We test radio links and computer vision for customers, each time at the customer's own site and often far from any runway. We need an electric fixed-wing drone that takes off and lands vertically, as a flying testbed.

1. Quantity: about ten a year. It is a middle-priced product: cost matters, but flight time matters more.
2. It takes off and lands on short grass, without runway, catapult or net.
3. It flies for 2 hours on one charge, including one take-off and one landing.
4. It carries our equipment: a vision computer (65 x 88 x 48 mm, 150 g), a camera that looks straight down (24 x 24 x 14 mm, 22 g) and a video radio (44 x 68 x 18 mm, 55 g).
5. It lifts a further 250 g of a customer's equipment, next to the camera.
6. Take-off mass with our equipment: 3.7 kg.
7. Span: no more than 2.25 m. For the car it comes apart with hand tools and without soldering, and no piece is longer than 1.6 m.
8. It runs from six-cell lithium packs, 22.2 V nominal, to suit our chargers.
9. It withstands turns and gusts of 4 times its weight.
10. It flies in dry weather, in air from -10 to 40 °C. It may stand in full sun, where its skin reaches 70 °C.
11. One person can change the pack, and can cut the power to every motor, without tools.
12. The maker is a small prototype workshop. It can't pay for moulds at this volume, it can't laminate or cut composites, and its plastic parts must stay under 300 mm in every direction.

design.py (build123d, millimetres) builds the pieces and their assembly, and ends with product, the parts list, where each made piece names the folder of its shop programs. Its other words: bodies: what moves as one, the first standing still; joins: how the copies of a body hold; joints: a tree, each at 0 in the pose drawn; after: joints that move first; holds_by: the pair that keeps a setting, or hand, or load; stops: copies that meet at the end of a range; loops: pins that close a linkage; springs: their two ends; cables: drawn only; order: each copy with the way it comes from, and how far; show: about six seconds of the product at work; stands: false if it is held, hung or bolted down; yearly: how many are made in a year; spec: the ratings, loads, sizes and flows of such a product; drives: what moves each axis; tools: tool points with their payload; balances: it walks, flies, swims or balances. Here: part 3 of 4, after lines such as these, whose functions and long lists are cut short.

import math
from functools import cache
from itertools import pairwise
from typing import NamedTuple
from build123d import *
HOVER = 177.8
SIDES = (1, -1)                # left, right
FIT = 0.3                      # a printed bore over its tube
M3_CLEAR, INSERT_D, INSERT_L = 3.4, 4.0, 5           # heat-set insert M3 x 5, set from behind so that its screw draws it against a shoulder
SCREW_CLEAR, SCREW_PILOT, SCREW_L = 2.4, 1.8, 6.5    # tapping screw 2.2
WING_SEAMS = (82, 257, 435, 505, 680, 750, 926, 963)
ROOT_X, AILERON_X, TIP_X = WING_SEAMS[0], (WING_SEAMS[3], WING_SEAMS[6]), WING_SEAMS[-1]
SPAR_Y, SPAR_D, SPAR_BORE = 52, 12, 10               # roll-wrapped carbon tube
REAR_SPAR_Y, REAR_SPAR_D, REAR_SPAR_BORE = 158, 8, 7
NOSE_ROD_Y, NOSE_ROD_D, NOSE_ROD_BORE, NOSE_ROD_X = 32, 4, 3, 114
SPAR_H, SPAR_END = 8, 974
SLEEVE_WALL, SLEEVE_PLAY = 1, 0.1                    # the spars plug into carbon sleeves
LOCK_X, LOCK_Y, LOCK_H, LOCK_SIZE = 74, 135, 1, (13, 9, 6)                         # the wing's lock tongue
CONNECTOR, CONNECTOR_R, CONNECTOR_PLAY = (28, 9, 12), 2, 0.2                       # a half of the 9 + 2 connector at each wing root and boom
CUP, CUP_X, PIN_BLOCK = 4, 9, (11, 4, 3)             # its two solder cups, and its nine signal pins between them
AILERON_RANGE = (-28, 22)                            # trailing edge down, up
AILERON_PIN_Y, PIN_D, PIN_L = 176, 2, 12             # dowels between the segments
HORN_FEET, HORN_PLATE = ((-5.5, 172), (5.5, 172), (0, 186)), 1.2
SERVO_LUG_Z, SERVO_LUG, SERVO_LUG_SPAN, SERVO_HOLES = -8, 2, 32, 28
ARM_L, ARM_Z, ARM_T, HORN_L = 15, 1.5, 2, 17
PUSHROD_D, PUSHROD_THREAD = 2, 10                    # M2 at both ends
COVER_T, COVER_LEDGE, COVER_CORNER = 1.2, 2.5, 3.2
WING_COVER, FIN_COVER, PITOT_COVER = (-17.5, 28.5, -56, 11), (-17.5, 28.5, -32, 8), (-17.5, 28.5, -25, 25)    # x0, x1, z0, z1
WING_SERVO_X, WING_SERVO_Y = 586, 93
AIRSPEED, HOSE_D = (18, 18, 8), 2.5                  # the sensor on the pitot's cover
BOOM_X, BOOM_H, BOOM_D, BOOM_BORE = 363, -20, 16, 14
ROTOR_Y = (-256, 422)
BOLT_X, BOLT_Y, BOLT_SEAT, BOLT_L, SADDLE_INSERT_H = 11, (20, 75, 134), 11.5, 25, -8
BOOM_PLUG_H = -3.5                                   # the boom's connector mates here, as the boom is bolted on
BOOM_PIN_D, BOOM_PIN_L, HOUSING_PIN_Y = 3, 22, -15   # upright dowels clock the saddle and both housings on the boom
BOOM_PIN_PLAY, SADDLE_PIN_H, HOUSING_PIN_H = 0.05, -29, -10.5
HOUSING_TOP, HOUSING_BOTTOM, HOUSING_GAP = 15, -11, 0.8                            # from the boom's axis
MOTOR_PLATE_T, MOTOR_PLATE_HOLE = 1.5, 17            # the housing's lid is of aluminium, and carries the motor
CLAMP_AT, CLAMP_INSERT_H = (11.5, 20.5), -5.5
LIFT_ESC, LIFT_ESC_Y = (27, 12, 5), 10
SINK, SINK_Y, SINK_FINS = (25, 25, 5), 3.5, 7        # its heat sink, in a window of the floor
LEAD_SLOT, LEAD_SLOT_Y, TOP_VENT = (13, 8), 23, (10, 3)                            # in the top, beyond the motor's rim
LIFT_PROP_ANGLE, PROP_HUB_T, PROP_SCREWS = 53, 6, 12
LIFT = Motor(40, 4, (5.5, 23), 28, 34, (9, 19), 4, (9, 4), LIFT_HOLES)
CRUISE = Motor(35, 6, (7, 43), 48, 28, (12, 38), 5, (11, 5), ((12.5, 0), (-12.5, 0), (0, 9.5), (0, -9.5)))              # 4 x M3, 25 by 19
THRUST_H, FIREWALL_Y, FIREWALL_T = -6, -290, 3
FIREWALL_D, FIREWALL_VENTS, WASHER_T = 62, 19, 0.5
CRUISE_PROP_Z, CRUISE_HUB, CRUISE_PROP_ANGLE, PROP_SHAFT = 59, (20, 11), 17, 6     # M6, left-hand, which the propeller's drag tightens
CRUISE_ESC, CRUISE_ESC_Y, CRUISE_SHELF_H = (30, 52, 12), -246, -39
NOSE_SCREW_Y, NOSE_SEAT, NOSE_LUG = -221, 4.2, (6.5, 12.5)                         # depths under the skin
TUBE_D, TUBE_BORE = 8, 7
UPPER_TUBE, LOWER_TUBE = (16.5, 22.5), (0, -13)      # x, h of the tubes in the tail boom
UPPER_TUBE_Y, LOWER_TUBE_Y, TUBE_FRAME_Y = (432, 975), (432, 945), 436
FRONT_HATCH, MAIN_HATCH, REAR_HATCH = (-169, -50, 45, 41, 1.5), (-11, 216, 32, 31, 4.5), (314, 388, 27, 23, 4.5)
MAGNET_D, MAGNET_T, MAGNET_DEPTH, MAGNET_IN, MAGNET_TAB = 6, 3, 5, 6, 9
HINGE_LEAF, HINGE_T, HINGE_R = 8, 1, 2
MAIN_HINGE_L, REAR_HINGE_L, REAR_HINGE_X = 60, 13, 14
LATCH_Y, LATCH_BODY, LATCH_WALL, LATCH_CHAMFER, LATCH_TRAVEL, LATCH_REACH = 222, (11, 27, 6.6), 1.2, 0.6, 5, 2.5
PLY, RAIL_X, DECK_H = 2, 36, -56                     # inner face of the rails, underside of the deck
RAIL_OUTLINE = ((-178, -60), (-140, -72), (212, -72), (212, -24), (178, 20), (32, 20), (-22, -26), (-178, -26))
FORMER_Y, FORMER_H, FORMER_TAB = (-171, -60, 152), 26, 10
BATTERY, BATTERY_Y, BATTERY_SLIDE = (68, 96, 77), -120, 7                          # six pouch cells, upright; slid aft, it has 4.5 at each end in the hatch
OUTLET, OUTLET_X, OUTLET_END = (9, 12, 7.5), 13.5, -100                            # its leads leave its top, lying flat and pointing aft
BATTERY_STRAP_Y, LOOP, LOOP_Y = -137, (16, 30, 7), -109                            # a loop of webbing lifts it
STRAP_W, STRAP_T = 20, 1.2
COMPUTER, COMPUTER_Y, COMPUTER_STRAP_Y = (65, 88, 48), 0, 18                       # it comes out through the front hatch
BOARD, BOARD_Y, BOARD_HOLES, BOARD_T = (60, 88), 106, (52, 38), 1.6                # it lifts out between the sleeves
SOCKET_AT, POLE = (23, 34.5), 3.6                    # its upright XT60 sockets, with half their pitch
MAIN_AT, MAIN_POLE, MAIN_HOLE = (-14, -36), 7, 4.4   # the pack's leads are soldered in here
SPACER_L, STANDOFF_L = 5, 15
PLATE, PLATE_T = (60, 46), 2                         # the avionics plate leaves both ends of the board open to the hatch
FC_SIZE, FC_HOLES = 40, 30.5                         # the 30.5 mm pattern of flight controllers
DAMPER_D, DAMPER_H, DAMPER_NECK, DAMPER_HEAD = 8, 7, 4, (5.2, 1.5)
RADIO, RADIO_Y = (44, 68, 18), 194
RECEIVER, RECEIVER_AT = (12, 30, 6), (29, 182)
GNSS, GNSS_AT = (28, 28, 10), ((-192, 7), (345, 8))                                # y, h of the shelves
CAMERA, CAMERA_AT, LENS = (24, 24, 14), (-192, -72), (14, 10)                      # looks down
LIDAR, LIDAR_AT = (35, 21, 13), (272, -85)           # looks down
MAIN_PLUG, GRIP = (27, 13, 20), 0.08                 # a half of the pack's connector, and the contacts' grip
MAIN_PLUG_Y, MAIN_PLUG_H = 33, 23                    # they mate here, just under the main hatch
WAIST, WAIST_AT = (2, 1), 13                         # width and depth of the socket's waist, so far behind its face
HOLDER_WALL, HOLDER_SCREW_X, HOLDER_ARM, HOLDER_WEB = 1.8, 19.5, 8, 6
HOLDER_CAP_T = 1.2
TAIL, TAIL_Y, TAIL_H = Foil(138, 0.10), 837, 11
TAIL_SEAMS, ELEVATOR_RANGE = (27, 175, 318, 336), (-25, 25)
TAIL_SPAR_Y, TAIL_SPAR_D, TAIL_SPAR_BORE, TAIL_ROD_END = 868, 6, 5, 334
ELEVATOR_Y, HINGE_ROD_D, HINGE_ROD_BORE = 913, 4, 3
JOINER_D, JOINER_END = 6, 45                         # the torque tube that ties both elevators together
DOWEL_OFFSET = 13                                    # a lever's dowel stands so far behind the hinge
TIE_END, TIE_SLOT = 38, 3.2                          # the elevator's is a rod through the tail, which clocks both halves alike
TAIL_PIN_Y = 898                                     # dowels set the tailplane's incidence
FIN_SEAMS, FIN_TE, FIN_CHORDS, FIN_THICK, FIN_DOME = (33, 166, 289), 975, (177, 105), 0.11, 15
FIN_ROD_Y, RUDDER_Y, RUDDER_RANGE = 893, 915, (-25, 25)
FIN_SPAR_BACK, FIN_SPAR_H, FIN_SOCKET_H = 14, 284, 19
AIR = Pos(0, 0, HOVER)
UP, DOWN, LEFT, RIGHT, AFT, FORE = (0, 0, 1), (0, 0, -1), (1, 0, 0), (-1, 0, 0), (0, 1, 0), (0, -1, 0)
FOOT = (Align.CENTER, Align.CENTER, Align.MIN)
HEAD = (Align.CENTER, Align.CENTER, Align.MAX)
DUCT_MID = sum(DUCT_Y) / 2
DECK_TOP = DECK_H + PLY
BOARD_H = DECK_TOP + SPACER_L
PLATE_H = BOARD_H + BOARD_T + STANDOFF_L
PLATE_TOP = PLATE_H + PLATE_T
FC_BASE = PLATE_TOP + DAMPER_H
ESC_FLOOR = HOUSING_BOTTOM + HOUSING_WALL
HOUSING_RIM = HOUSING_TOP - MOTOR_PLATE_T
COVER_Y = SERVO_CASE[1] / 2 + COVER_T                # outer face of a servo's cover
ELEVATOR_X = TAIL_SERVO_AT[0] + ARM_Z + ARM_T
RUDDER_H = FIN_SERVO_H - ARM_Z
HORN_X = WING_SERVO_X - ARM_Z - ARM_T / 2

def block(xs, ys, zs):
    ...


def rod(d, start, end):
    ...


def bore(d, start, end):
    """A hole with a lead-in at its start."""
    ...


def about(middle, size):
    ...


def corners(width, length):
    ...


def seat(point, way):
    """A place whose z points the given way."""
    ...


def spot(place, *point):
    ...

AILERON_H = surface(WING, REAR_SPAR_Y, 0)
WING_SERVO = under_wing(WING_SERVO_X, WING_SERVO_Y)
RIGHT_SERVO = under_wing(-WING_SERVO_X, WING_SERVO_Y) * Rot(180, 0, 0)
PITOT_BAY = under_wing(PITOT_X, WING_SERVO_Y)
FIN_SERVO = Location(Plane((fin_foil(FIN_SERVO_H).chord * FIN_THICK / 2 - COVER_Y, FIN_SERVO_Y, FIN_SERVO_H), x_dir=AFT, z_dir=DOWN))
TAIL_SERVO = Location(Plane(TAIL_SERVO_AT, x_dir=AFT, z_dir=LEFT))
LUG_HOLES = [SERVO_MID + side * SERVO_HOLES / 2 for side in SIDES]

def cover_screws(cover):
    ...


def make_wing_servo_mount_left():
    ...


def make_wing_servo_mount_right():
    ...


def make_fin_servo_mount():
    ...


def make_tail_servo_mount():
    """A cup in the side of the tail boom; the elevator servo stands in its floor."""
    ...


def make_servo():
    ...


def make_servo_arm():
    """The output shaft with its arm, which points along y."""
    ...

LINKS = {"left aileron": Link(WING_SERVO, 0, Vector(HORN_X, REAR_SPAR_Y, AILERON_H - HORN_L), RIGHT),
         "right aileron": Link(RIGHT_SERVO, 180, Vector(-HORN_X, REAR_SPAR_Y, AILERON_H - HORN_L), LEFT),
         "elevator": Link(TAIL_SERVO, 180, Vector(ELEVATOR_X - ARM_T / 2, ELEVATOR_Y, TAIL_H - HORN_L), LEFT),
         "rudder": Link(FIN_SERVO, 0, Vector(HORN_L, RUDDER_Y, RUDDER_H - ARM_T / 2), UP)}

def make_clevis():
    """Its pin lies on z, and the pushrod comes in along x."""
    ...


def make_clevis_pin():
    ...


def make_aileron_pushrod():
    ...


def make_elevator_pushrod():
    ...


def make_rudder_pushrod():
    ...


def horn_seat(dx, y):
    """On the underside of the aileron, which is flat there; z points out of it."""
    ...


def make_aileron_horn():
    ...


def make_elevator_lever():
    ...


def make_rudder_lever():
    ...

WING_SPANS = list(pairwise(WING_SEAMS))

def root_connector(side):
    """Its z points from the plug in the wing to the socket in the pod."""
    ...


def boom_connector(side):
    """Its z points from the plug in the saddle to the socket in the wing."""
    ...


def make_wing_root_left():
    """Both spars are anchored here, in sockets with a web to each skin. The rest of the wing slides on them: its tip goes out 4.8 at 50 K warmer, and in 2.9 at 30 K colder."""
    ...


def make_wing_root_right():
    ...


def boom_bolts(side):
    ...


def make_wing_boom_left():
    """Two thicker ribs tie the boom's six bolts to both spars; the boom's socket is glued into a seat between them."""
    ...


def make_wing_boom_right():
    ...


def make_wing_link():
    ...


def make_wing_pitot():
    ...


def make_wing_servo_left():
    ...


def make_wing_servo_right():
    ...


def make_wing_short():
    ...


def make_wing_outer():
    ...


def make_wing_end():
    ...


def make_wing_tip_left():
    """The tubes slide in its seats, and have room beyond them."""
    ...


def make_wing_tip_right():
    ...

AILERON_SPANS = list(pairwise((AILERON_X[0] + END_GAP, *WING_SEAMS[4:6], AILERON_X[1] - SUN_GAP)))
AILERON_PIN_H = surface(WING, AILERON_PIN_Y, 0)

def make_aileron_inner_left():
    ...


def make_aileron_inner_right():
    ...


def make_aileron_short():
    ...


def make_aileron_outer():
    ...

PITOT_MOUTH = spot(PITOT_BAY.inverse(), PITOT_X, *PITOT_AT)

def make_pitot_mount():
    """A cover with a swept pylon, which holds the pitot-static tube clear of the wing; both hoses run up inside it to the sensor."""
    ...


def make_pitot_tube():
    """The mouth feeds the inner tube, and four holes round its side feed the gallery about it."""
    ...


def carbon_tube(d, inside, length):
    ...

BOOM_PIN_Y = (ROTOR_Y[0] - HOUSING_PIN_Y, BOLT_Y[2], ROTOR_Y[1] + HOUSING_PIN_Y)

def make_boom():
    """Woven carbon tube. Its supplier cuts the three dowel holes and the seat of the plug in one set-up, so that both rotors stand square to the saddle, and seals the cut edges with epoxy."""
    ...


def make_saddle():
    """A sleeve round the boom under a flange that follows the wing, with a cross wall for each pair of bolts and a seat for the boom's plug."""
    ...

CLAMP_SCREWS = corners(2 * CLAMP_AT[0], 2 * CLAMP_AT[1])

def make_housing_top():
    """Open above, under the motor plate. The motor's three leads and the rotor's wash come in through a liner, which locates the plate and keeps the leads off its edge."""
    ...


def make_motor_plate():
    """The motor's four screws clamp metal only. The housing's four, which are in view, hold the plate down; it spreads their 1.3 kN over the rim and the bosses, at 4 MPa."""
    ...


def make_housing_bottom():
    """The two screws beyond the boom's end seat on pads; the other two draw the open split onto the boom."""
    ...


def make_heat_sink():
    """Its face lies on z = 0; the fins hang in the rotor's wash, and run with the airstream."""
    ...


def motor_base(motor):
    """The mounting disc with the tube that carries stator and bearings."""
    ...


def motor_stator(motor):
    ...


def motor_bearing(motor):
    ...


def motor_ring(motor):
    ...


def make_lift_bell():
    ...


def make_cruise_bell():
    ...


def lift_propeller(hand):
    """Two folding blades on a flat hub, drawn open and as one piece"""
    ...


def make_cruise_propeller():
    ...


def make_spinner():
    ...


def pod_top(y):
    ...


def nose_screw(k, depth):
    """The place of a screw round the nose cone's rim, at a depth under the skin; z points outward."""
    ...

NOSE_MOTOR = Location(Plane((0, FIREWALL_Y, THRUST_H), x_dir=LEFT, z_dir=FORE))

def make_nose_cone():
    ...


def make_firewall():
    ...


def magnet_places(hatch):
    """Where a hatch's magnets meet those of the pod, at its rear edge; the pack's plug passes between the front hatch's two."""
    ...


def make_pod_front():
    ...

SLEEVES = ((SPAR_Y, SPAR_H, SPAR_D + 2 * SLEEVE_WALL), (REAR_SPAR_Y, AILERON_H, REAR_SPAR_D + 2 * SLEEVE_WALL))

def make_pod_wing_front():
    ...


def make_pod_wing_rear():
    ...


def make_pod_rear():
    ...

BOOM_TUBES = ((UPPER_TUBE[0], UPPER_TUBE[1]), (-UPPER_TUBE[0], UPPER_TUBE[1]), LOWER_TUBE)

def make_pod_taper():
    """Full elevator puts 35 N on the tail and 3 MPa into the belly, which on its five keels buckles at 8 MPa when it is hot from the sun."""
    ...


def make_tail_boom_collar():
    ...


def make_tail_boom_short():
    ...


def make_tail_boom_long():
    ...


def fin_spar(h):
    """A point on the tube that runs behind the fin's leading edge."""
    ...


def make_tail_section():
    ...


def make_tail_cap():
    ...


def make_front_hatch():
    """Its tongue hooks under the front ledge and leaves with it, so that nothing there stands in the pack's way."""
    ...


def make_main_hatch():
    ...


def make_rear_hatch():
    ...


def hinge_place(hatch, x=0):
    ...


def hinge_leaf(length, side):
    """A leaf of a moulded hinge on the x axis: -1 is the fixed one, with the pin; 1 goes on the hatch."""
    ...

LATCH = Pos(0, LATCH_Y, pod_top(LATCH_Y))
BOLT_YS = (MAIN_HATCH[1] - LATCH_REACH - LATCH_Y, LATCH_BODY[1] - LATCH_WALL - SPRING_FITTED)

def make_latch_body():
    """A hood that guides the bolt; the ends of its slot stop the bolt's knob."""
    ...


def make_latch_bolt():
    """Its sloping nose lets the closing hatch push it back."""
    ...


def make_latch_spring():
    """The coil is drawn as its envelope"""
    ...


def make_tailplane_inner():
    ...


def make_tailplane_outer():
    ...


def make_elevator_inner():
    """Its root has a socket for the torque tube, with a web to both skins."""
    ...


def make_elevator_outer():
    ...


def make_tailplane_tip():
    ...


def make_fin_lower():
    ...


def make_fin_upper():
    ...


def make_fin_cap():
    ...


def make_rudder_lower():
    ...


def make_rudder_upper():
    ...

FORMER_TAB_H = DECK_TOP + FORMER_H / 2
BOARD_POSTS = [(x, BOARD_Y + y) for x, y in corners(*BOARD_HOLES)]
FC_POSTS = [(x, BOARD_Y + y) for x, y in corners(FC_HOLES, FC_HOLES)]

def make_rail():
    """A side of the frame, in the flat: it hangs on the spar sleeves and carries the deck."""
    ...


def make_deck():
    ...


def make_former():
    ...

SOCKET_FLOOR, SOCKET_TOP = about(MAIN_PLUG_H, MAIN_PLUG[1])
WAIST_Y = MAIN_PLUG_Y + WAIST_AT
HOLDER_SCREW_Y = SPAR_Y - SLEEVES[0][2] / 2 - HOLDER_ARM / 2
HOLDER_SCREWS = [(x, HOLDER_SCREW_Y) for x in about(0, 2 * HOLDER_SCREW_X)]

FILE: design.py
def make_socket_holder():
    """A cradle on the main sleeve, clocked by two arms on the rails. Its rib in the socket's waist takes the 60 N of the plug, so that one hand pulls it and the leads feel nothing."""
    width, ys = MAIN_PLUG[0] + FIT, (HOLDER_SCREW_Y - HOLDER_ARM / 2, MAIN_PLUG_Y + MAIN_PLUG[2])
    cradle, rail_top, sleeve = about(0, width + 2 * HOLDER_WALL), max(h for _, h in RAIL_OUTLINE), SLEEVES[0][2] + FIT
    with BuildPart() as holder:
        add(block(cradle, ys, (SOCKET_FLOOR - HOLDER_WALL, SOCKET_TOP)))
        add(rod(sleeve + 2 * HOLDER_WALL, (cradle[0], SPAR_Y, SPAR_H), (cradle[1], SPAR_Y, SPAR_H)))
        add(block(cradle, about(WAIST_Y, HOLDER_WALL), (SPAR_H + sleeve / 4, SOCKET_FLOOR)))
        add(block(about(0, 2 * (RAIL_X + PLY)), about(HOLDER_SCREW_Y, HOLDER_ARM), (rail_top, rail_top + HOLDER_WALL)))
        add(block(about(0, 2 * RAIL_X - FIT), about(HOLDER_SCREW_Y, HOLDER_WALL), (rail_top - HOLDER_WEB, rail_top)))
        add(block(about(0, 2 * HOLDER_SCREW_X), about(HOLDER_SCREW_Y, HOLDER_WALL), (rail_top, SOCKET_TOP)))
        add([rod(5, (x, y, rail_top), (x, y, SOCKET_TOP)) for x, y in HOLDER_SCREWS])
        add([block(about(0, width), (end, WAIST_Y + way * (WAIST[0] - FIT) / 2), (SOCKET_FLOOR, SOCKET_TOP)) for end, way in zip(ys, (-1, 1))], mode=Mode.SUBTRACT)
        add(block(about(0, width - 2 * WAIST[1]), ys, (SOCKET_FLOOR + WAIST[1] - FIT / 2, SOCKET_TOP)), mode=Mode.SUBTRACT)
        add([bore(sleeve, (x, SPAR_Y, SPAR_H), (0, SPAR_Y, SPAR_H)) for x in cradle], mode=Mode.SUBTRACT)
        add([rod(SCREW_PILOT, (x, y, SOCKET_TOP), (x, y, SOCKET_TOP - SCREW_L)) for x, y in HOLDER_SCREWS], mode=Mode.SUBTRACT)
    return holder.part


def make_socket_cap():
    """It keeps the socket in its cradle; with it off, the socket lifts out with the power board."""
    with BuildPart() as cap:
        with BuildSketch():
            SlotCenterToCenter(2 * HOLDER_SCREW_X, HOLDER_ARM)
            with GridLocations(2 * HOLDER_SCREW_X, 1, 2, 1):
                Circle(SCREW_CLEAR / 2, mode=Mode.SUBTRACT)
        extrude(amount=HOLDER_CAP_T)
    return cap.part


def make_avionics_plate():
    with BuildPart() as plate:
        with BuildSketch():
            RectangleRounded(*PLATE, 4)
            RectangleRounded(PLATE[0] - 12, 18, 5, mode=Mode.SUBTRACT)
            with Locations(*corners(*BOARD_HOLES)):
                Circle(M3_CLEAR / 2, mode=Mode.SUBTRACT)
            with Locations(*corners(FC_HOLES, FC_HOLES)):
                Circle(DAMPER_NECK / 2, mode=Mode.SUBTRACT)
        extrude(amount=PLATE_T)
    return plate.part


def make_damper():
    """A hollow ball with a neck and a barbed head at each end; nothing else touches the flight controller, which rides on four at 55 Hz."""
    def end(face, way, grip):
        return [(DAMPER_D / 2 - 1, face), (DAMPER_NECK / 2, face), (DAMPER_NECK / 2, face + way * grip), (DAMPER_HEAD[0] / 2, face + way * grip),
                (DAMPER_NECK / 2 - 0.2, face + way * (grip + DAMPER_HEAD[1])), (1.2, face + way * (grip + DAMPER_HEAD[1])), (1.2, face - way)]

    foot, top = end(0, -1, PLATE_T), end(DAMPER_H, 1, BOARD_T)
    with BuildPart() as damper:
        with BuildSketch(Plane.XZ):
            with BuildLine():
                Polyline(*foot)
                ThreePointArc(foot[-1], (DAMPER_D / 2 - 0.8, DAMPER_H / 2), top[-1])
                Polyline(*top)
                ThreePointArc(top[0], (DAMPER_D / 2, DAMPER_H / 2), foot[0])
            make_face()
        revolve(axis=Axis.Z)
    return damper.part


def make_power_board():
    with BuildPart() as board:
        with BuildSketch():
            RectangleRounded(*BOARD, 3)
            with Locations(*corners(*BOARD_HOLES)):
                Circle(1.6, mode=Mode.SUBTRACT)
            with Locations(*[(x, MAIN_AT[1]) for x in about(MAIN_AT[0], 2 * MAIN_POLE)]):
                Circle(MAIN_HOLE / 2, mode=Mode.SUBTRACT)
        extrude(amount=BOARD_T)
    return board.part


def unit(size, radius=1.5):
    """The case of a bought unit, standing on z = 0."""
    with BuildPart() as case:
        Box(*size, align=FOOT)
        fillet(case.edges().filter_by(Axis.Z), radius)
    return case.part


def make_battery():
    with BuildPart() as pack:
        add(unit(BATTERY, 4))
        chamfer(pack.faces().sort_by(Axis.Z)[-1].edges(), 1.5)
        with BuildSketch(Plane.YZ):
            with Locations((LOOP_Y - BATTERY_Y, BATTERY[2])):
                SlotOverall(LOOP[1], 2 * LOOP[2])
                SlotOverall(LOOP[1] - 2 * STRAP_T, 2 * (LOOP[2] - STRAP_T), mode=Mode.SUBTRACT)
        extrude(amount=LOOP[0] / 2, both=True)
        with Locations(*[(x, OUTLET_END - OUTLET[1] / 2 - BATTERY_Y, BATTERY[2]) for x in about(0, 2 * OUTLET_X)]):
            Box(*OUTLET, align=FOOT)
    return pack.part


def make_strap(size):
    with BuildPart() as strap:
        with BuildSketch(Plane.XZ):
            with Locations((0, (size[2] - PLY) / 2)):
                RectangleRounded(size[0] + 2 * STRAP_T, size[2] + PLY + 2 * STRAP_T, STRAP_T)
                Rectangle(size[0], size[2] + PLY, mode=Mode.SUBTRACT)
        extrude(amount=STRAP_W / 2, both=True)
    return strap.part


def make_computer():
    with BuildPart() as case:
        add(unit(COMPUTER, 4))
        with Locations((0, 0, COMPUTER[2])):
            with GridLocations(6, 1, 9, 1):
                Box(3, COMPUTER[1], 10, align=HEAD, mode=Mode.SUBTRACT)
    return case.part


def make_flight_controller():
    with BuildPart() as controller:
        add(unit((FC_SIZE, FC_SIZE, 1.6), 4))
        add([block((-11, 11), (-17, 17), (0, 8)), block((-FC_SIZE / 2, FC_SIZE / 2), (-11, 11), (0, 6))])
        add([rod(DAMPER_NECK, (x, y, 0), (x, y, 2)) for x, y in corners(FC_HOLES, FC_HOLES)], mode=Mode.SUBTRACT)
    return controller.part


def make_radio():
    with BuildPart() as radio:
        add(unit(RADIO, 3))
        add([rod(6, (x, RADIO[1] / 2, 10), (x, RADIO[1] / 2 + 60, 10)) for x in (-14, 14)])    # its two antennas
    return radio.part


def make_camera():
    with BuildPart() as camera:
        add(unit(CAMERA))
        Cylinder(LENS[0] / 2, LENS[1], align=HEAD)
    return camera.part


def make_lidar():
    with BuildPart() as lidar:
        add(unit(LIDAR))
        with Locations((-7, 0), (7, 0)):
            Cylinder(5.5, 3, align=HEAD)
    return lidar.part


def make_socket():
    """AS150U: the shroud stands over z = -10 to 0, and a waist parts the body from its cable cap."""
    with BuildPart() as socket:
        Box(*MAIN_PLUG, align=HEAD)
        with Locations((0, 0, -WAIST_AT)):
            Box(MAIN_PLUG[0], MAIN_PLUG[1], WAIST[0], mode=Mode.SUBTRACT)
            Box(MAIN_PLUG[0] - 2 * WAIST[1], MAIN_PLUG[1] - 2 * WAIST[1], WAIST[0])
        Box(MAIN_PLUG[0] - 2, MAIN_PLUG[1] - 2, 10, align=HEAD, mode=Mode.SUBTRACT)
    return socket.part


def make_plug():
    with BuildPart() as plug:
        Box(MAIN_PLUG[0] - 2 + GRIP, MAIN_PLUG[1] - 2 + GRIP, 10, align=HEAD)
        Box(*MAIN_PLUG, align=FOOT)
    return plug.part


def make_connector(socket):
    """Half of a 9 + 2 connector, which mates on z = 0: the socket stands above, and the plug's nose enters it."""
    way = 1 if socket else -1
    back = way * CONNECTOR[2]
    with BuildPart() as half:
        with BuildSketch():
            RectangleRounded(*CONNECTOR[:2], CONNECTOR_R)
        extrude(amount=back)
        add([rod(CUP, (x, 0, back), (x, 0, back + way * CUP)) for x in about(0, 2 * CUP_X)])
        add(block(about(0, PIN_BLOCK[0]), about(0, PIN_BLOCK[1]), (back, back + way * PIN_BLOCK[2])))
        Box(CONNECTOR[0] - 3 + 0.2 * socket, CONNECTOR[1] - 3 + 0.2 * socket, 6, align=FOOT, mode=Mode.SUBTRACT if socket else Mode.ADD)
    return half.part


def make_standoff(length):
    with BuildPart() as standoff:
        with BuildSketch():
            RegularPolygon(2.75, 6, major_radius=False)
            Circle(1.5, mode=Mode.SUBTRACT)
        extrude(amount=length)
    return standoff.part


# ======================================================================== standard parts

def ring(d, hole, length, align=FOOT):
    with BuildPart() as part:
        Cylinder(d / 2, length, align=align)
        if hole:
            Cylinder(hole / 2, length, align=align, mode=Mode.SUBTRACT)
    return part.part


def button_screw(length):
    """ISO 7380, M3."""
    with BuildPart() as screw:
        with BuildSketch(Plane.XZ):
            with BuildLine():
                Polyline((1.2, 1.65), (0, 1.65), (0, -length), (1.15, -length), (1.5, 0.35 - length), (1.5, 0), (2.85, 0), (2.85, 0.25))
                RadiusArc((2.85, 0.25), (1.2, 1.65), -3)
            make_face()
        revolve(axis=Axis.Z)
        with BuildSketch(Plane.XY.offset(0.6)):
            RegularPolygon(1, 6, major_radius=False)
        extrude(amount=2, mode=Mode.SUBTRACT)
    return screw.part


def tapping_screw():
    with BuildPart() as screw:
        with BuildSketch(Plane.XZ):
            Polygon((0, -SCREW_L), (0.2, -SCREW_L), (1.1, 1.8 - SCREW_L), (1.1, 0), (2.1, 0), (2.1, 1), (1.4, 1.8), (0, 1.8), align=None)
        revolve(axis=Axis.Z)
        with Locations((0, 0, 1.8)):
            Box(2.2, 0.5, 1, align=HEAD, mode=Mode.SUBTRACT)
            Box(0.5, 2.2, 1, align=HEAD, mode=Mode.SUBTRACT)
    return screw.part


# ======================================================================== where the copies stand

def turned(side, y, h):
    """A symmetric piece of the tailplane serves on the right when it is turned over."""
    return Pos(0, y, h) * Rot(0, 0 if side > 0 else 180, 0)


def outboard(side, xs):
    """A straight segment that is built from x = 0 serves in both wings."""
    return Pos(min(side * xs[0], side * xs[1]), 0, 0)


ROTORS = {"front left rotor": (1, 0, -1), "front right rotor": (-1, 0, 1), "rear left rotor": (1, 1, 1), "rear right rotor": (-1, 1, -1)}    # side, end, hand
HOUSINGS = [Pos(side * BOOM_X, ROTOR_Y[end], BOOM_H) * Rot(0, 0, 0 if end else 180) for side, end, _ in ROTORS.values()]
LIFT_MOTORS = [place * Pos(0, 0, HOUSING_TOP) for place in HOUSINGS]
LIFT_BELLS = [Pos(place.position) * Rot(0, 0, LIFT_PROP_ANGLE) for place in LIFT_MOTORS]
NOSE_BELL = NOSE_MOTOR * Rot(0, 0, 90 - CRUISE_PROP_ANGLE)
HINGES = [hinge_place(MAIN_HATCH), *(hinge_place(REAR_HATCH, side * REAR_HINGE_X) for side in SIDES)]
MAGNET_PLACES = [*magnet_places(FRONT_HATCH), *magnet_places(REAR_HATCH)]
SPRING_H = LATCH_BODY[2] / 2 - 0.7
BATTERY_SOCKET = Location(Plane((0, MAIN_PLUG_Y, MAIN_PLUG_H), x_dir=LEFT, z_dir=FORE))
BAYS = ((WING_SERVO, WING_COVER, 1), (RIGHT_SERVO, WING_COVER, -1), (FIN_SERVO, FIN_COVER, 1), (PITOT_BAY, PITOT_COVER, 1))
COVER_SCREWS = [place * seat((x, flip * COVER_Y, z), (0, flip, 0)) for place, cover, flip in BAYS for x, z in cover_screws(cover)]
FIN_SPAR = (Vector(fin_spar(FIN_SOCKET_H)), Vector(fin_spar(FIN_SPAR_H)))
FIN_SWEEP = (FIN_SPAR[1] - FIN_SPAR[0]).normalized()
FIN_ROD_L = FIN_SEAMS[-1] + 6 - FIN_SOCKET_H
ROD_END = SPAR_END - 4

if __name__ == "__main__":
    rail, former, boom, saddle = make_rail(), make_former(), make_boom(), make_saddle()
    wing_short, wing_outer, wing_end, aileron_short, aileron_outer = make_wing_short(), make_wing_outer(), make_wing_end(), make_aileron_short(), make_aileron_outer()
    tailplane_inner, tailplane_outer, tailplane_tip = make_tailplane_inner(), make_tailplane_outer(), make_tailplane_tip()
    elevator_inner, elevator_outer, horn, aileron_pushrod = make_elevator_inner(), make_elevator_outer(), make_aileron_horn(), make_aileron_pushrod()
    clevis, clevis_pin, heat_sink, boom_pin = make_clevis(), make_clevis_pin(), make_heat_sink(), ring(BOOM_PIN_D, 0, BOOM_PIN_L)
    housing_top, housing_bottom, motor_plate, servo, servo_arm = make_housing_top(), make_housing_bottom(), make_motor_plate(), make_servo(), make_servo_arm()
    spacer, standoff = make_standoff(SPACER_L), make_standoff(STANDOFF_L)
    lift_base, lift_stator, lift_bearing, lift_ring, lift_bell = motor_base(LIFT), motor_stator(LIFT), motor_bearing(LIFT), motor_ring(LIFT), make_lift_bell()
    cruise_bearing, propellers = motor_bearing(CRUISE), {hand: lift_propeller(hand) for hand in SIDES}
    spar, rear_spar = carbon_tube(SPAR_D, SPAR_BORE, SPAR_END - 1), carbon_tube(REAR_SPAR_D, REAR_SPAR_BORE, SPAR_END - 1)
    nose_rod, upper_tube = carbon_tube(NOSE_ROD_D, NOSE_ROD_BORE, ROD_END - NOSE_ROD_X), carbon_tube(TUBE_D, TUBE_BORE, UPPER_TUBE_Y[1] - UPPER_TUBE_Y[0])
    fin_rod, socket, plug = carbon_tube(HINGE_ROD_D, HINGE_ROD_BORE, FIN_ROD_L), make_connector(True), make_connector(False)
    small_leaves = {side: hinge_leaf(REAR_HINGE_L, side) for side in SIDES}
    m3 = {length: button_screw(length) for length in (5, 8, 10, 16, BOLT_L)}
    tapping, insert, dowel, magnet = tapping_screw(), ring(INSERT_D, 3, INSERT_L, HEAD), ring(PIN_D, 0, PIN_L), ring(MAGNET_D, 0, MAGNET_T)
    washer, damper = ring(7, 3.2, WASHER_T), make_damper()
    gnss, lift_esc = unit(GNSS), unit(LIFT_ESC)

    assembly = Compound(children=[
        AIR * Pos(0, 0, DECK_H) * make_deck(),  # Deck
        *[AIR * Plane.YZ.offset(x).location * rail for x in (RAIL_X, -RAIL_X - PLY)],  # Rail
        *[AIR * Location(Plane((0, y + PLY, FORMER_TAB_H), x_dir=LEFT, z_dir=FORE)) * former for y in FORMER_Y],  # Former
        AIR * make_nose_cone(),  # Nose cone
        AIR * make_pod_front(),  # Pod front
        AIR * make_pod_wing_front(),  # Pod wing front
        AIR * make_pod_wing_rear(),  # Pod wing rear
        AIR * make_pod_rear(),  # Pod rear
        AIR * make_pod_taper(),  # Pod taper
        AIR * make_tail_boom_collar(),  # Tail boom collar
        AIR * make_tail_boom_short(),  # Tail boom short
        AIR * make_tail_boom_long(),  # Tail boom long
        AIR * make_tail_section(),  # Tail section
        AIR * make_tail_cap(),  # Tail cap
        *[AIR * seat((x, UPPER_TUBE_Y[0], h), AFT) * upper_tube for x, h in BOOM_TUBES[:2]],  # Upper tail tube
        AIR * seat((LOWER_TUBE[0], LOWER_TUBE_Y[0], LOWER_TUBE[1]), AFT) * carbon_tube(TUBE_D, TUBE_BORE, LOWER_TUBE_Y[1] - LOWER_TUBE_Y[0]),  # Lower tail tube
        AIR * seat((-ROOT_X, SPAR_Y, SPAR_H), LEFT) * carbon_tube(SLEEVES[0][2], SPAR_D + SLEEVE_PLAY, 2 * ROOT_X),  # Main sleeve
        AIR * seat((-ROOT_X, REAR_SPAR_Y, AILERON_H), LEFT) * carbon_tube(SLEEVES[1][2], REAR_SPAR_D + SLEEVE_PLAY, 2 * ROOT_X),  # Rear sleeve
        *[AIR * nose_screw(k, NOSE_LUG[1]) * Rot(180, 0, 0) * insert for k in range(4)],  # Nose insert
        *[AIR * nose_screw(k, NOSE_SEAT) * m3[8] for k in range(4)],  # Nose screw

        AIR * make_front_hatch(),  # Front hatch
        AIR * make_main_hatch(),  # Main hatch
        AIR * make_rear_hatch(),  # Rear hatch
        *[AIR * Pos(x, y, h - MAGNET_T) * magnet for x, y, h in MAGNET_PLACES],  # Pod magnet
        *[AIR * Pos(x, y, h + 0.1) * magnet for x, y, h in MAGNET_PLACES],  # Hatch magnet
        AIR * HINGES[0] * hinge_leaf(MAIN_HINGE_L, -1),  # Long hinge base
        AIR * HINGES[0] * hinge_leaf(MAIN_HINGE_L, 1),  # Long hinge leaf
        *[AIR * place * small_leaves[-1] for place in HINGES[1:]],  # Small hinge base
        *[AIR * place * small_leaves[1] for place in HINGES[1:]],  # Small hinge leaf
        AIR * LATCH * make_latch_body(),  # Latch body
        AIR * LATCH * make_latch_bolt(),  # Latch bolt
        AIR * LATCH * seat((0, BOLT_YS[1], SPRING_H), AFT) * make_latch_spring(),  # Latch spring

        AIR * NOSE_MOTOR * make_firewall(),  # Firewall
        AIR * NOSE_MOTOR * motor_base(CRUISE),  # Cruise motor base
        AIR * NOSE_MOTOR * motor_stator(CRUISE),  # Cruise motor stator
        *[AIR * NOSE_MOTOR * Pos(0, 0, z) * cruise_bearing for z in (1.5, CRUISE.stack[1] + 1 - CRUISE.bearing[1])],  # Cruise motor bearing
        AIR * NOSE_BELL * motor_ring(CRUISE),  # Cruise motor magnet ring
        AIR * NOSE_BELL * make_cruise_bell(),  # Cruise motor bell
        *[AIR * NOSE_MOTOR * seat((x, y, -FIREWALL_T), DOWN) * washer for x, y in CRUISE.holes],  # Firewall washer
        *[AIR * NOSE_MOTOR * seat((x, y, -FIREWALL_T - WASHER_T), DOWN) * m3[8] for x, y in CRUISE.holes],  # Cruise motor screw
        AIR * NOSE_BELL * Pos(0, 0, CRUISE_PROP_Z) * make_cruise_propeller(),  # Cruise propeller
        AIR * NOSE_BELL * Pos(0, 0, CRUISE_PROP_Z + CRUISE_HUB[1]) * make_spinner(),  # Spinner
        AIR * Pos(0, CRUISE_ESC_Y, CRUISE_SHELF_H) * unit(CRUISE_ESC, 3),  # Cruise speed controller

        AIR * Pos(0, BATTERY_Y, DECK_TOP) * make_battery(),  # Battery
        AIR * Pos(0, BATTERY_STRAP_Y, DECK_TOP) * make_strap(BATTERY),  # Battery strap
        AIR * make_socket_holder(),  # Socket holder
        AIR * Pos(0, HOLDER_SCREW_Y, SOCKET_TOP) * make_socket_cap(),  # Socket cap
        *[AIR * Pos(x, y, SOCKET_TOP + HOLDER_CAP_T) * tapping for x, y in HOLDER_SCREWS],  # Socket screw
        AIR * BATTERY_SOCKET * make_socket(),  # Battery socket
        AIR * BATTERY_SOCKET * make_plug(),  # Battery plug
        AIR * Pos(0, COMPUTER_Y, DECK_TOP) * make_computer(),  # Vision computer
        AIR * Pos(0, COMPUTER_STRAP_Y, DECK_TOP) * make_strap(COMPUTER),  # Computer strap
        AIR * Pos(0, BOARD_Y, BOARD_H) * make_power_board(),  # Power board
        *[AIR * Pos(x, y, DECK_TOP) * spacer for x, y in BOARD_POSTS],  # Board spacer
        *[AIR * seat((x, y, DECK_H), DOWN) * m3[16] for x, y in BOARD_POSTS],  # Board screw
        *[AIR * Pos(x, y, BOARD_H + BOARD_T) * standoff for x, y in BOARD_POSTS],  # Standoff
        AIR * Pos(0, BOARD_Y, PLATE_H) * make_avionics_plate(),  # Avionics plate
        *[AIR * Pos(x, y, PLATE_TOP) * m3[8] for x, y in BOARD_POSTS],  # Plate screw
        *[AIR * Pos(x, y, PLATE_TOP) * damper for x, y in FC_POSTS],  # Damper
        AIR * Pos(0, BOARD_Y, FC_BASE) * make_flight_controller(),  # Flight controller
        AIR * Pos(0, RADIO_Y, DECK_TOP) * make_radio(),  # Video radio
        AIR * Pos(*RECEIVER_AT, DECK_TOP) * unit(RECEIVER),  # Receiver
        *[AIR * Pos(0, y, h) * gnss for y, h in GNSS_AT],  # Satellite receiver
        AIR * Pos(0, *CAMERA_AT) * make_camera(),  # Camera
        AIR * Pos(0, *LIDAR_AT) * make_lidar(),  # Lidar

        *[AIR * seat((side, SPAR_Y, SPAR_H), (side, 0, 0)) * spar for side in SIDES],  # Main spar
        *[AIR * seat((side, REAR_SPAR_Y, AILERON_H), (side, 0, 0)) * rear_spar for side in SIDES],  # Rear spar
        *[AIR * seat((side * NOSE_ROD_X, NOSE_ROD_Y, SPAR_H), (side, 0, 0)) * nose_rod for side in SIDES],  # Nose rod
        AIR * make_wing_root_left(),  # Wing root left
        AIR * make_wing_root_right(),  # Wing root right
        AIR * make_wing_boom_left(),  # Wing boom left
        AIR * make_wing_boom_right(),  # Wing boom right
        AIR * make_wing_link(),  # Wing link
        AIR * make_wing_pitot(),  # Wing pitot
        AIR * make_wing_servo_left(),  # Wing servo left
        AIR * make_wing_servo_right(),  # Wing servo right
        *[AIR * outboard(side, WING_SPANS[4]) * wing_short for side in SIDES],  # Wing short
        *[AIR * outboard(side, WING_SPANS[5]) * wing_outer for side in SIDES],  # Wing outer
        *[AIR * outboard(side, WING_SPANS[6]) * wing_end for side in SIDES],  # Wing end
        AIR * make_wing_tip_left(),  # Wing tip left
        AIR * make_wing_tip_right(),  # Wing tip right
        *[AIR * root_connector(side) * socket for side in SIDES],  # Wing socket
        *[AIR * root_connector(side) * plug for side in SIDES],  # Wing plug
        *[AIR * boom_connector(side) * socket for side in SIDES],  # Boom socket
        *[AIR * boom_connector(side) * plug for side in SIDES],  # Boom plug
        *[AIR * Pos(side * LOCK_X, LOCK_Y, LOCK_H + LOCK_SIZE[2]) * insert for side in SIDES],  # Lock insert
        *[AIR * seat((side * LOCK_X, LOCK_Y, LOCK_H - 2), DOWN) * m3[8] for side in SIDES],  # Lock screw
        AIR * make_aileron_inner_left(),  # Aileron inner left
        AIR * make_aileron_inner_right(),  # Aileron inner right
        *[AIR * outboard(side, AILERON_SPANS[1]) * aileron_short for side in SIDES],  # Aileron short
        *[AIR * outboard(side, AILERON_SPANS[2]) * aileron_outer for side in SIDES],  # Aileron outer
        *[AIR * seat((side * x - PIN_L / 2, AILERON_PIN_Y, AILERON_PIN_H), LEFT) * dowel for side in SIDES for x in WING_SEAMS[4:6]],  # Aileron dowel
        *[AIR * Pos(side * HORN_X, 0, 0) * horn for side in SIDES],  # Aileron horn
        *[AIR * Pos(side * HORN_X, 0, 0) * horn_seat(*foot) * Pos(0, 0, HORN_PLATE) * tapping for side in SIDES for foot in HORN_FEET],  # Horn screw
        AIR * PITOT_BAY * make_pitot_mount(),  # Pitot mount
        AIR * PITOT_BAY * seat(PITOT_MOUTH, LEFT) * make_pitot_tube(),  # Pitot tube
        AIR * PITOT_BAY * Location(Plane((0, COVER_Y - COVER_T, 0), x_dir=LEFT, z_dir=FORE)) * unit(AIRSPEED),  # Airspeed sensor

        *[AIR * link.servo * servo for link in LINKS.values()],  # Servo
        *[AIR * link.arm * servo_arm for link in LINKS.values()],  # Servo arm
        *[AIR * link.servo * Pos(x, 0, SERVO_LUG_Z + SERVO_LUG) * tapping for link in LINKS.values() for x in LUG_HOLES],  # Servo screw
        AIR * WING_SERVO * make_wing_servo_mount_left(),  # Wing servo mount left
        AIR * RIGHT_SERVO * make_wing_servo_mount_right(),  # Wing servo mount right
        AIR * TAIL_SERVO * make_tail_servo_mount(),  # Tail servo mount
        AIR * FIN_SERVO * make_fin_servo_mount(),  # Fin servo mount
        *[AIR * place * tapping for place in COVER_SCREWS],  # Cover screw
        *[AIR * LINKS[name].pushrod * aileron_pushrod for name in ("left aileron", "right aileron")],  # Aileron pushrod
        AIR * LINKS["elevator"].pushrod * make_elevator_pushrod(),  # Elevator pushrod
        AIR * LINKS["rudder"].pushrod * make_rudder_pushrod(),  # Rudder pushrod
        *[AIR * place * clevis for link in LINKS.values() for place in link.clevises],  # Clevis
        *[AIR * place * clevis_pin for link in LINKS.values() for place in link.clevises],  # Clevis pin

        *[AIR * Pos(side * BOOM_X, 0, BOOM_H) * boom for side in SIDES],  # Boom
        *[AIR * Pos(side * BOOM_X, 0, 0) * saddle for side in SIDES],  # Saddle
        *[AIR * seat((x, y, SADDLE_INSERT_H - INSERT_L), DOWN) * insert for side in SIDES for x, y in boom_bolts(side)],  # Saddle insert
        *[AIR * Pos(x, y, BOLT_SEAT) * m3[BOLT_L] for side in SIDES for x, y in boom_bolts(side)],  # Boom bolt
        *[AIR * Pos(side * BOOM_X, BOOM_PIN_Y[1], SADDLE_PIN_H) * boom_pin for side in SIDES],  # Saddle dowel
        *[AIR * place * Pos(0, HOUSING_PIN_Y, HOUSING_PIN_H) * boom_pin for place in HOUSINGS],  # Housing dowel
        *[AIR * place * housing_top for place in HOUSINGS],  # Housing top
        *[AIR * place * housing_bottom for place in HOUSINGS],  # Housing bottom
        *[AIR * place * seat((x, y, CLAMP_INSERT_H - INSERT_L), DOWN) * insert for place in HOUSINGS for x, y in CLAMP_SCREWS],  # Housing insert
        *[AIR * place * Pos(0, 0, HOUSING_RIM) * motor_plate for place in HOUSINGS],  # Motor plate

        *[AIR * place * Pos(x, y, HOUSING_TOP) * m3[BOLT_L] for place in HOUSINGS for x, y in CLAMP_SCREWS],  # Clamp screw
        *[AIR * place * Pos(0, LIFT_ESC_Y, ESC_FLOOR) * lift_esc for place in HOUSINGS],  # Lift speed controller
        *[AIR * place * Pos(0, SINK_Y, ESC_FLOOR) * heat_sink for place in HOUSINGS],  # Heat sink
        *[AIR * place * lift_base for place in LIFT_MOTORS],  # Lift motor base
        *[AIR * place * lift_stator for place in LIFT_MOTORS],  # Lift motor stator
        *[AIR * place * Pos(0, 0, z) * lift_bearing for place in LIFT_MOTORS for z in (1.5, LIFT.stack[1] + 1 - LIFT.bearing[1])],  # Lift motor bearing
        *[AIR * place * lift_ring for place in LIFT_BELLS],  # Lift motor magnet ring
        *[AIR * place * lift_bell for place in LIFT_BELLS],  # Lift motor bell
        *[AIR * place * seat((x, y, -MOTOR_PLATE_T), DOWN) * m3[5] for place in LIFT_MOTORS for x, y in LIFT.holes],  # Lift motor screw
        *[AIR * LIFT_BELLS[k] * Pos(0, 0, LIFT.cap) * propellers[-1] for k in (0, 3)],  # Clockwise propeller
        *[AIR * LIFT_BELLS[k] * Pos(0, 0, LIFT.cap) * propellers[1] for k in (1, 2)],  # Anticlockwise propeller
        *[AIR * place * Pos(x, 0, LIFT.cap + PROP_HUB_T) * m3[10] for place in LIFT_BELLS for x in about(0, PROP_SCREWS)],  # Propeller screw

        AIR * seat((-TAIL_ROD_END, TAIL_SPAR_Y, TAIL_H), LEFT) * carbon_tube(TAIL_SPAR_D, TAIL_SPAR_BORE, 2 * TAIL_ROD_END),  # Tailplane spar
        AIR * seat((-TAIL_ROD_END, ELEVATOR_Y, TAIL_H), LEFT) * carbon_tube(HINGE_ROD_D, HINGE_ROD_BORE, 2 * TAIL_ROD_END),  # Elevator rod
        AIR * seat((-JOINER_END, ELEVATOR_Y, TAIL_H), LEFT) * carbon_tube(JOINER_D, HINGE_ROD_D + SLEEVE_PLAY, 2 * JOINER_END),  # Elevator joiner
        AIR * seat((-TIE_END, ELEVATOR_Y + DOWEL_OFFSET, TAIL_H), LEFT) * ring(PIN_D, 0, 2 * TIE_END),  # Elevator tie
        *[AIR * seat((side * TAIL_SEAMS[1] - PIN_L / 2, ELEVATOR_Y + DOWEL_OFFSET, TAIL_H), LEFT) * dowel for side in SIDES],  # Elevator dowel
        *[AIR * seat((side * x - PIN_L / 2, TAIL_PIN_Y, TAIL_H), LEFT) * dowel for side in SIDES for x in TAIL_SEAMS[:3]],  # Tailplane dowel
        *[AIR * turned(side, TAIL_Y, TAIL_H) * tailplane_inner for side in SIDES],  # Tailplane inner
        *[AIR * turned(side, TAIL_Y, TAIL_H) * tailplane_outer for side in SIDES],  # Tailplane outer
        *[AIR * turned(side, TAIL_Y, TAIL_H) * tailplane_tip for side in SIDES],  # Tailplane tip
        *[AIR * turned(side, TAIL_Y, TAIL_H) * elevator_inner for side in SIDES],  # Elevator inner
        *[AIR * turned(side, TAIL_Y, TAIL_H) * elevator_outer for side in SIDES],  # Elevator outer
        AIR * Location(Plane((ELEVATOR_X - ARM_T, ELEVATOR_Y, TAIL_H), x_dir=AFT, z_dir=LEFT)) * make_elevator_lever(),  # Elevator lever
        AIR * Location(Plane((0, RUDDER_Y, RUDDER_H - ARM_T), x_dir=AFT, z_dir=UP)) * make_rudder_lever(),  # Rudder lever
        AIR * make_fin_lower(),  # Fin lower
        AIR * make_fin_upper(),  # Fin upper
        AIR * make_fin_cap(),  # Fin cap
        AIR * seat(FIN_SPAR[0], FIN_SWEEP) * carbon_tube(TAIL_SPAR_D, TAIL_SPAR_BORE, round((FIN_SPAR[1] - FIN_SPAR[0]).length)),  # Fin spar
        *[AIR * Pos(0, y, FIN_SOCKET_H) * fin_rod for y in (FIN_ROD_Y, RUDDER_Y)],  # Fin rod
        AIR * make_rudder_lower(),  # Rudder lower
        AIR * make_rudder_upper(),  # Rudder upper
        *[AIR * Pos(0, RUDDER_Y + DOWEL_OFFSET, h) * dowel for h in (RUDDER_H - ARM_T, FIN_SEAMS[1] - PIN_L / 2)],  # Rudder dowel
    ])


# ======================================================================== the product

def at(point):
    """From airframe coordinates to those of the floor."""
    return [round(v, 3) for v in Vector(point) + Vector(0, 0, HOVER)]


def way_of(place, local=UP):
    return [round(v, 5) for v in spot(place, *local) - place.position]


def copies(name, count, group=0):
    """The names of a group of count copies."""
    return [f"{name}-{group * count + k + 1}" for k in range(count)]


def made(finish, *names, material="PA12"):
    return {name: {"folder": name.lower().replace(" ", "_"), "material": material, "finish": finish} for name in names}


def threaded_rod(name, link):
    length = round(LINKS[link].length, 2)
    threads = [{"male": True, "d": PUSHROD_D, "pitch": 0.4, "from": [0, 0, end], "to": [0, 0, end + way * PUSHROD_THREAD]} for end, way in ((0, 1), (length, -1))]
    return {name: {**made("stainless steel", name, material="stainless steel 304")[name], "threads": threads}}


def bought(what, finish, material, grams, **more):
    return {"bought": what, "finish": finish, "material": material, "grams": grams, **more}


def standard(what, *names, **more):
    return {name: {"bought": what, **more} for name in names}


def carbon(d, hole, length, more=""):
    return bought(f"carbon fibre tube {d:g} x {hole:g}, cut to {length:.0f}{more}", CARBON, "carbon fibre", round(math.pi / 4 * (d * d - hole * hole) * length * 0.00155, 1))


def tapped(holes, z0, z1):
    return [{"male": False, "d": 3, "pitch": 0.5, "from": [x, y, z0], "to": [x, y, z1]} for x, y in holes]


def put(names, way=None, travel=20, **more):
    names = [names] if isinstance(names, str) else names
    return {"put": names, **({"from": list(way), "travel": travel} if way else {}), **more}


def group(name, *steps):
    return {"group": name, "steps": list(steps)}


def lead(d, finish, *points):
    """A cable on the airframe along straight runs, with bends of a little over three diameters."""
    points = [Vector(p) for p in points]
    runs = [(b - a).normalized() for a, b in pairwise(points)]
    through = [(points[0], runs[0])]
    for corner, (before, after) in zip(points[1:], pairwise(runs)):
        back = max(3.05 * d * math.tan(math.radians(before.get_angle(after)) / 2), d)
        through += [(corner - before * back, before), (corner + after * back, after)]
    through.append((points[-1], runs[-1]))
    return {"d": d, "finish": finish, "through": [["frame", at(point), [round(v, 4) for v in way]] for point, way in through]}


SHELL, TAIL_SHELL, FITTING, DARK, CARBON = "#c3caf4 clear plastic", "#c4c4c8 clear plastic", "#a9abc6 plastic", "#2e2e30 plastic", "#4c4c4e plastic"
BLACK, RED, SIGNAL = "black rubber", "#8c2a26 plastic", "#77787e plastic"
LIFT_MOTOR = "brushless outrunner motor 3508, 620 KV, 6S, 15 A, 25 A for seconds, 500 W"
CRUISE_MOTOR = "brushless outrunner motor 2826, 420 KV, 6S, 40 A, 880 W, with index sensor, two drive pins at 12 and propeller shaft M6, left-hand thread"
PACK = "lithium-ion pack 6S1P of semi-solid pouch cells, 22.2 V, 14 Ah, 70 A, 140 A for 10 s, with fuse, protection, balance lead, thermistor, lifting loop and silicone leads from its top"
SERVO_PEAK = 0.35
SERVO = f"digital micro servo with metal gears and arm, 6 V, {SERVO_PEAK} N m, 0.11 s per 60 degrees"
LONG_HINGE, SMALL_HINGE = (f"pinned nylon hinge {length} x {2 * HINGE_LEAF}" for length in (MAIN_HINGE_L, REAR_HINGE_L))
SOCKET, PLUG = (f"wing {half} 9 + 2, two poles of 50 A and nine signal pins of 3 A" for half in ("socket", "plug"))
HANDS = ("left", "right")
POD = ["Pod front-1", "Pod wing front-1", "Pod wing rear-1", "Pod rear-1", "Pod taper-1", "Tail boom collar-1", "Tail boom short-1", "Tail boom long-1", "Tail section-1", "Tail cap-1"]
TAIL_TUBES = [*copies("Upper tail tube", 2), "Lower tail tube-1"]
WINGS = [[f"Wing root {hand}-1", f"Wing boom {hand}-1", ("Wing link-1", "Wing pitot-1")[k], f"Wing servo {hand}-1",
          f"Wing short-{k + 1}", f"Wing outer-{k + 1}", f"Wing end-{k + 1}", f"Wing tip {hand}-1"] for k, hand in enumerate(HANDS)]
AILERONS = [[f"Aileron inner {hand}-1", f"Aileron short-{k + 1}", f"Aileron outer-{k + 1}"] for k, hand in enumerate(HANDS)]
LIFT_PROPELLERS = ["Clockwise propeller-1", "Anticlockwise propeller-1", "Anticlockwise propeller-2", "Clockwise propeller-2"]
PUSHRODS = ["Aileron pushrod-1", "Aileron pushrod-2", "Elevator pushrod-1", "Rudder pushrod-1"]
SURFACE_AXES = {"left aileron": ((AILERON_X[0], REAR_SPAR_Y, AILERON_H), LEFT, AILERON_RANGE), "right aileron": ((-AILERON_X[0], REAR_SPAR_Y, AILERON_H), LEFT, AILERON_RANGE),
                "elevator": ((0, ELEVATOR_Y, TAIL_H), LEFT, ELEVATOR_RANGE), "rudder": ((0, RUDDER_Y, RUDDER_H), UP, RUDDER_RANGE)}


def folded_over(hatch, y, h):
    """Degrees that a hatch opens until its outside lies on (y, h), ahead of its hinge."""
    hinge = hinge_place(hatch).position
    reach = hinge.Y - y
    return math.floor(10 * (180 + math.degrees(math.asin((2 * hinge.Z - pod_top(hinge.Y + reach) - h) / reach)))) / 10


MAIN_REST_Y = 2 * MAIN_HATCH[0] - MAIN_HATCH[1]
MAIN_OPEN = folded_over(MAIN_HATCH, MAIN_REST_Y, pod_top(MAIN_REST_Y))
REAR_OPEN = folded_over(REAR_HATCH, LATCH_Y + LATCH_BODY[1] - LATCH_CHAMFER, pod_top(LATCH_Y) + LATCH_BODY[2])


def lift_motor(k):
    return [f"Lift motor {part}-{k + 1}" for part in ("base", "stator", "magnet ring", "bell")] + copies("Lift motor bearing", 2, k)


def servo_steps(k, mount):
    """A servo goes between the posts of its mount, and is screwed to them."""
    link = list(LINKS.values())[k]
    way = way_of(link.servo) if link is LINKS["elevator"] else way_of(link.arm, (0, -1, 0))
    return [put(mount), put([f"Servo-{k + 1}", f"Servo arm-{k + 1}"], way, 30), put(copies("Servo screw", 2, k), way_of(link.servo), 10)]


def link_steps(k, way):
    """With the servo centred, the clevises are turned to length, slid over arm and horn, and pinned."""
    link, name, clevises = list(LINKS.values())[k], f"{list(LINKS)[k]} link", copies("Clevis", 2, k)
    return [group(name, put(PUSHRODS[k]), *(put(clevis, way_of(place, RIGHT), 8) for clevis, place in zip(clevises, link.clevises))),
            put(f"@{name}", way, 12), put(copies("Clevis pin", 2, k), link.way, 6)]


def boom_steps(k):
    """The plug's two leads are drawn through the boom before its dowels go in, and soldered to the controllers before the housings are closed.

    Carbon conducts, so the plug's cups and pins are sleeved; and it hardly grows with warmth, so the saddle's glue is an elastic polyurethane.
    """
    steps = [put(f"Saddle-{k + 1}"), put(copies("Saddle insert", 6, k), DOWN, 20), put(f"Boom-{k + 1}", FORE, 430), put(f"Boom plug-{k + 1}", UP, 20),
             put([f"Saddle dowel-{k + 1}", f"Housing dowel-{k + 1}", f"Housing dowel-{k + 3}"], DOWN, 25)]
    for m in (k, k + 2):
        steps += [put(f"Housing top-{m + 1}", UP),
                  group(f"motor {m + 1}", put(f"Motor plate-{m + 1}"), put(lift_motor(m), UP), put(copies("Lift motor screw", 4, m), DOWN)), put(f"@motor {m + 1}", UP),
                  group(f"cradle {m + 1}", put(f"Housing bottom-{m + 1}"), put(copies("Housing insert", 4, m), DOWN, 8), put(f"Lift speed controller-{m + 1}", UP, 12),
                        put(f"Heat sink-{m + 1}", DOWN, 8)),
                  put(f"@cradle {m + 1}", DOWN), put(copies("Clamp screw", 4, m), UP, BOLT_L + 2)]
    return steps


def wing_steps(k):
    hand, out, inward, segments, aileron = HANDS[k], (SIDES[k], 0, 0), (-SIDES[k], 0, 0), WINGS[k], AILERONS[k]
    below = way_of(WING_SERVO, AFT)
    dowels = copies("Aileron dowel", 2, k)
    pitot = [group("pitot", put("Pitot mount-1"), put("Pitot tube-1", way_of(PITOT_BAY, RIGHT), 35), put("Airspeed sensor-1", UP, 10)),
             put("@pitot", below), put(copies("Cover screw", 4, 3), below, 10)]
    return [put(segments[0]), put(f"Lock insert-{k + 1}", UP, 8), put(f"Wing plug-{k + 1}", inward, 20),
            put([f"Main spar-{k + 1}", f"Rear spar-{k + 1}", f"Nose rod-{k + 1}"], out, 260),
            *(put(name, out, SPAR_END + 5 - x) for name, x in zip(segments[1:6], WING_SEAMS[1:])),
            group(f"{hand} aileron", put(aileron[0]), put(dowels[0], out, 8), put(aileron[1], out, 8), put(dowels[1], out, 8), put(aileron[2], out, 8)),
            put(f"@{hand} aileron", out, SPAR_END + 5 - AILERON_X[0]), put(segments[6], out, 55), put(segments[7], out),
            put(f"Aileron horn-{k + 1}", DOWN, 10), put(copies("Horn screw", 3, k), way_of(horn_seat(0, 0)), 10),
            group(f"{hand} servo", *servo_steps(k, f"Wing servo mount {hand}-1")), put(f"@{hand} servo", below), put(copies("Cover screw", 4, k), below, 10),
            *link_steps(k, DOWN), *(pitot if k else []), put(f"Boom socket-{k + 1}", DOWN, 20),
            group(f"{hand} boom", *boom_steps(k)), put(f"@{hand} boom", DOWN, 15), put(copies("Boom bolt", 6, k), UP, 36)]


def wing_joins(k):
    """The segments are glued end to end into one torsion box. Each tube is glued at one station, in the root segment, and waxed where it slides: the spars in their sockets, the nose rod in the outer seat."""
    segments, aileron, n = WINGS[k], AILERONS[k], k + 1
    return [*([a, b, "glue"] for a, b in pairwise(segments)), *([a, b, "glue"] for a, b in pairwise(aileron)),
            *([f"{tube}-{n}", segments[0], "glue"] for tube in ("Main spar", "Rear spar", "Nose rod")),
            *([dowel, name, "glue"] for dowel, name in zip(copies("Aileron dowel", 2, k), aileron)),
            [f"Wing plug-{n}", segments[0], "glue"], [f"Wing socket-{n}", "Pod wing front-1", "glue"], [f"Saddle-{n}", f"Boom-{n}", "glue"],
            [f"Boom socket-{n}", segments[1], "glue"], [f"Boom plug-{n}", f"Saddle-{n}", "glue"],
            *([dowel, f"Boom-{n}", "glue"] for dowel in (f"Saddle dowel-{n}", f"Housing dowel-{n}", f"Housing dowel-{n + 2}"))]


def tail_steps(k):
    """Each trailing edge of the elevator is clamped flush with its tip's while the glue sets."""
    out, dowels = (SIDES[k], 0, 0), copies("Tailplane dowel", 3, k)

    def slid(name, x):
        return put(f"{name}-{k + 1}", out, TAIL_ROD_END + 5 - x)

    return [put(dowels[0], out, 8), slid("Tailplane inner", TAIL_SEAMS[0]), put(dowels[1], out, 8), slid("Tailplane outer", TAIL_SEAMS[1]),
            slid("Elevator inner", ELEVATOR_X), put(f"Elevator dowel-{k + 1}", out, 8), slid("Elevator outer", TAIL_SEAMS[1]),
            put(dowels[2], out, 8), slid("Tailplane tip", TAIL_SEAMS[2])]


def tail_joins(n):
    """Like the wing, tailplane and elevator are fixed at their roots, and slide on their tubes."""
    return [[f"Tailplane inner-{n}", "Tail section-1", "glue"], [f"Tailplane inner-{n}", f"Tailplane outer-{n}", "glue"], [f"Tailplane outer-{n}", f"Tailplane tip-{n}", "glue"],
            [f"Elevator inner-{n}", f"Elevator outer-{n}", "glue"], ["Elevator joiner-1", f"Elevator inner-{n}", "glue"],
            *([name, f"Elevator inner-{n}", "glue"] for name in ("Elevator tie-1", f"Elevator dowel-{n}")),
            *([dowel, f"Tailplane {part}-{n}", "glue"] for dowel, part in zip(copies("Tailplane dowel", 3, n - 1), ("inner", "outer", "tip")))]


def wing_leads(s):
    """Power and signals to a wing's socket; from its plug to the boom's socket and the aileron servo; from the boom's plug to both lift controllers."""
    cups, pins = CONNECTOR[2] + CUP, CONNECTOR[2] + PIN_BLOCK[2]
    x, y, boom = s * SOCKET_AT[0], BOARD_Y + SOCKET_AT[1], s * BOOM_X
    cup_h = BOOM_PLUG_H + cups - CUP / 2
    return [*(lead(3, finish, (x, y + pole * POLE, SOCKET_H), (x, y + pole * POLE, -13), (s * (50 + 2.5 * pole), y + pole * POLE, -13),
                   (s * (50 + 2.5 * pole), DUCT_MID - pole * CUP_X, SPAR_H), (s * (ROOT_X - cups), DUCT_MID - pole * CUP_X, SPAR_H)) for finish, pole in ((RED, -1), (BLACK, 1))),
            lead(3, SIGNAL, (s * FC_SIZE / 2, BOARD_Y - 4, FC_H), (s * 44, BOARD_Y - 4, FC_H), (s * 44, DUCT_MID, SPAR_H), (s * (ROOT_X - pins), DUCT_MID, SPAR_H)),
            *(lead(3, finish, (s * (ROOT_X + cups), DUCT_MID - pole * CUP_X, SPAR_H), (boom - s * CUP / 2, DUCT_MID - pole * CUP_X, cup_h)) for finish, pole in ((RED, -1), (BLACK, 1))),
            lead(2, SIGNAL, (s * (ROOT_X + pins), DUCT_MID, SPAR_H), (boom - s * PIN_BLOCK[1] / 2, DUCT_MID, cup_h)),
            lead(2, SIGNAL, (s * (ROOT_X + pins), DUCT_MID + 4, SPAR_H), (s * 330, DUCT_MID + 4, OVER_SOCKET), (s * 400, DUCT_MID + 4, OVER_SOCKET), (s * 430, 108, SPAR_H + 2),
                 (s * 540, 108, SPAR_H + 2), (s * 560, 105, 5), (s * (WING_SERVO_X + 2), 105, 5)),
            *(lead(4.5, BLACK, (boom, DUCT_MID + way * (CUP_X + CUP / 2), BOOM_H + 2), (boom + BESIDE_PIN, DUCT_MID + way * 30, BOOM_H), (boom + BESIDE_PIN, end - way * 9, BOOM_H),
                   (boom + 2, end + way * LIFT_ESC_Y, BOOM_H + ESC_FLOOR + LIFT_ESC[2] + 1.5)) for end, way in zip(ROTOR_Y, (-1, 1)))]


def phase_leads(place):
    """From a lift controller up through the slot in its housing, and into the rim of the motor's base."""
    low, high, rise = ESC_FLOOR + LIFT_ESC[2] / 2, HOUSING_TOP + LIFT.base / 2, LEAD_SLOT_Y + 2.3
    way = ((LIFT_ESC_Y + LIFT_ESC[1] / 2, low), (rise, low), (rise, high - 2.5), (LIFT.d / 2 - 1.4, high))
    return [lead(3, BLACK, *(spot(place, x, y, z) for y, z in way)) for x in (-3.2, 0, 3.2)]
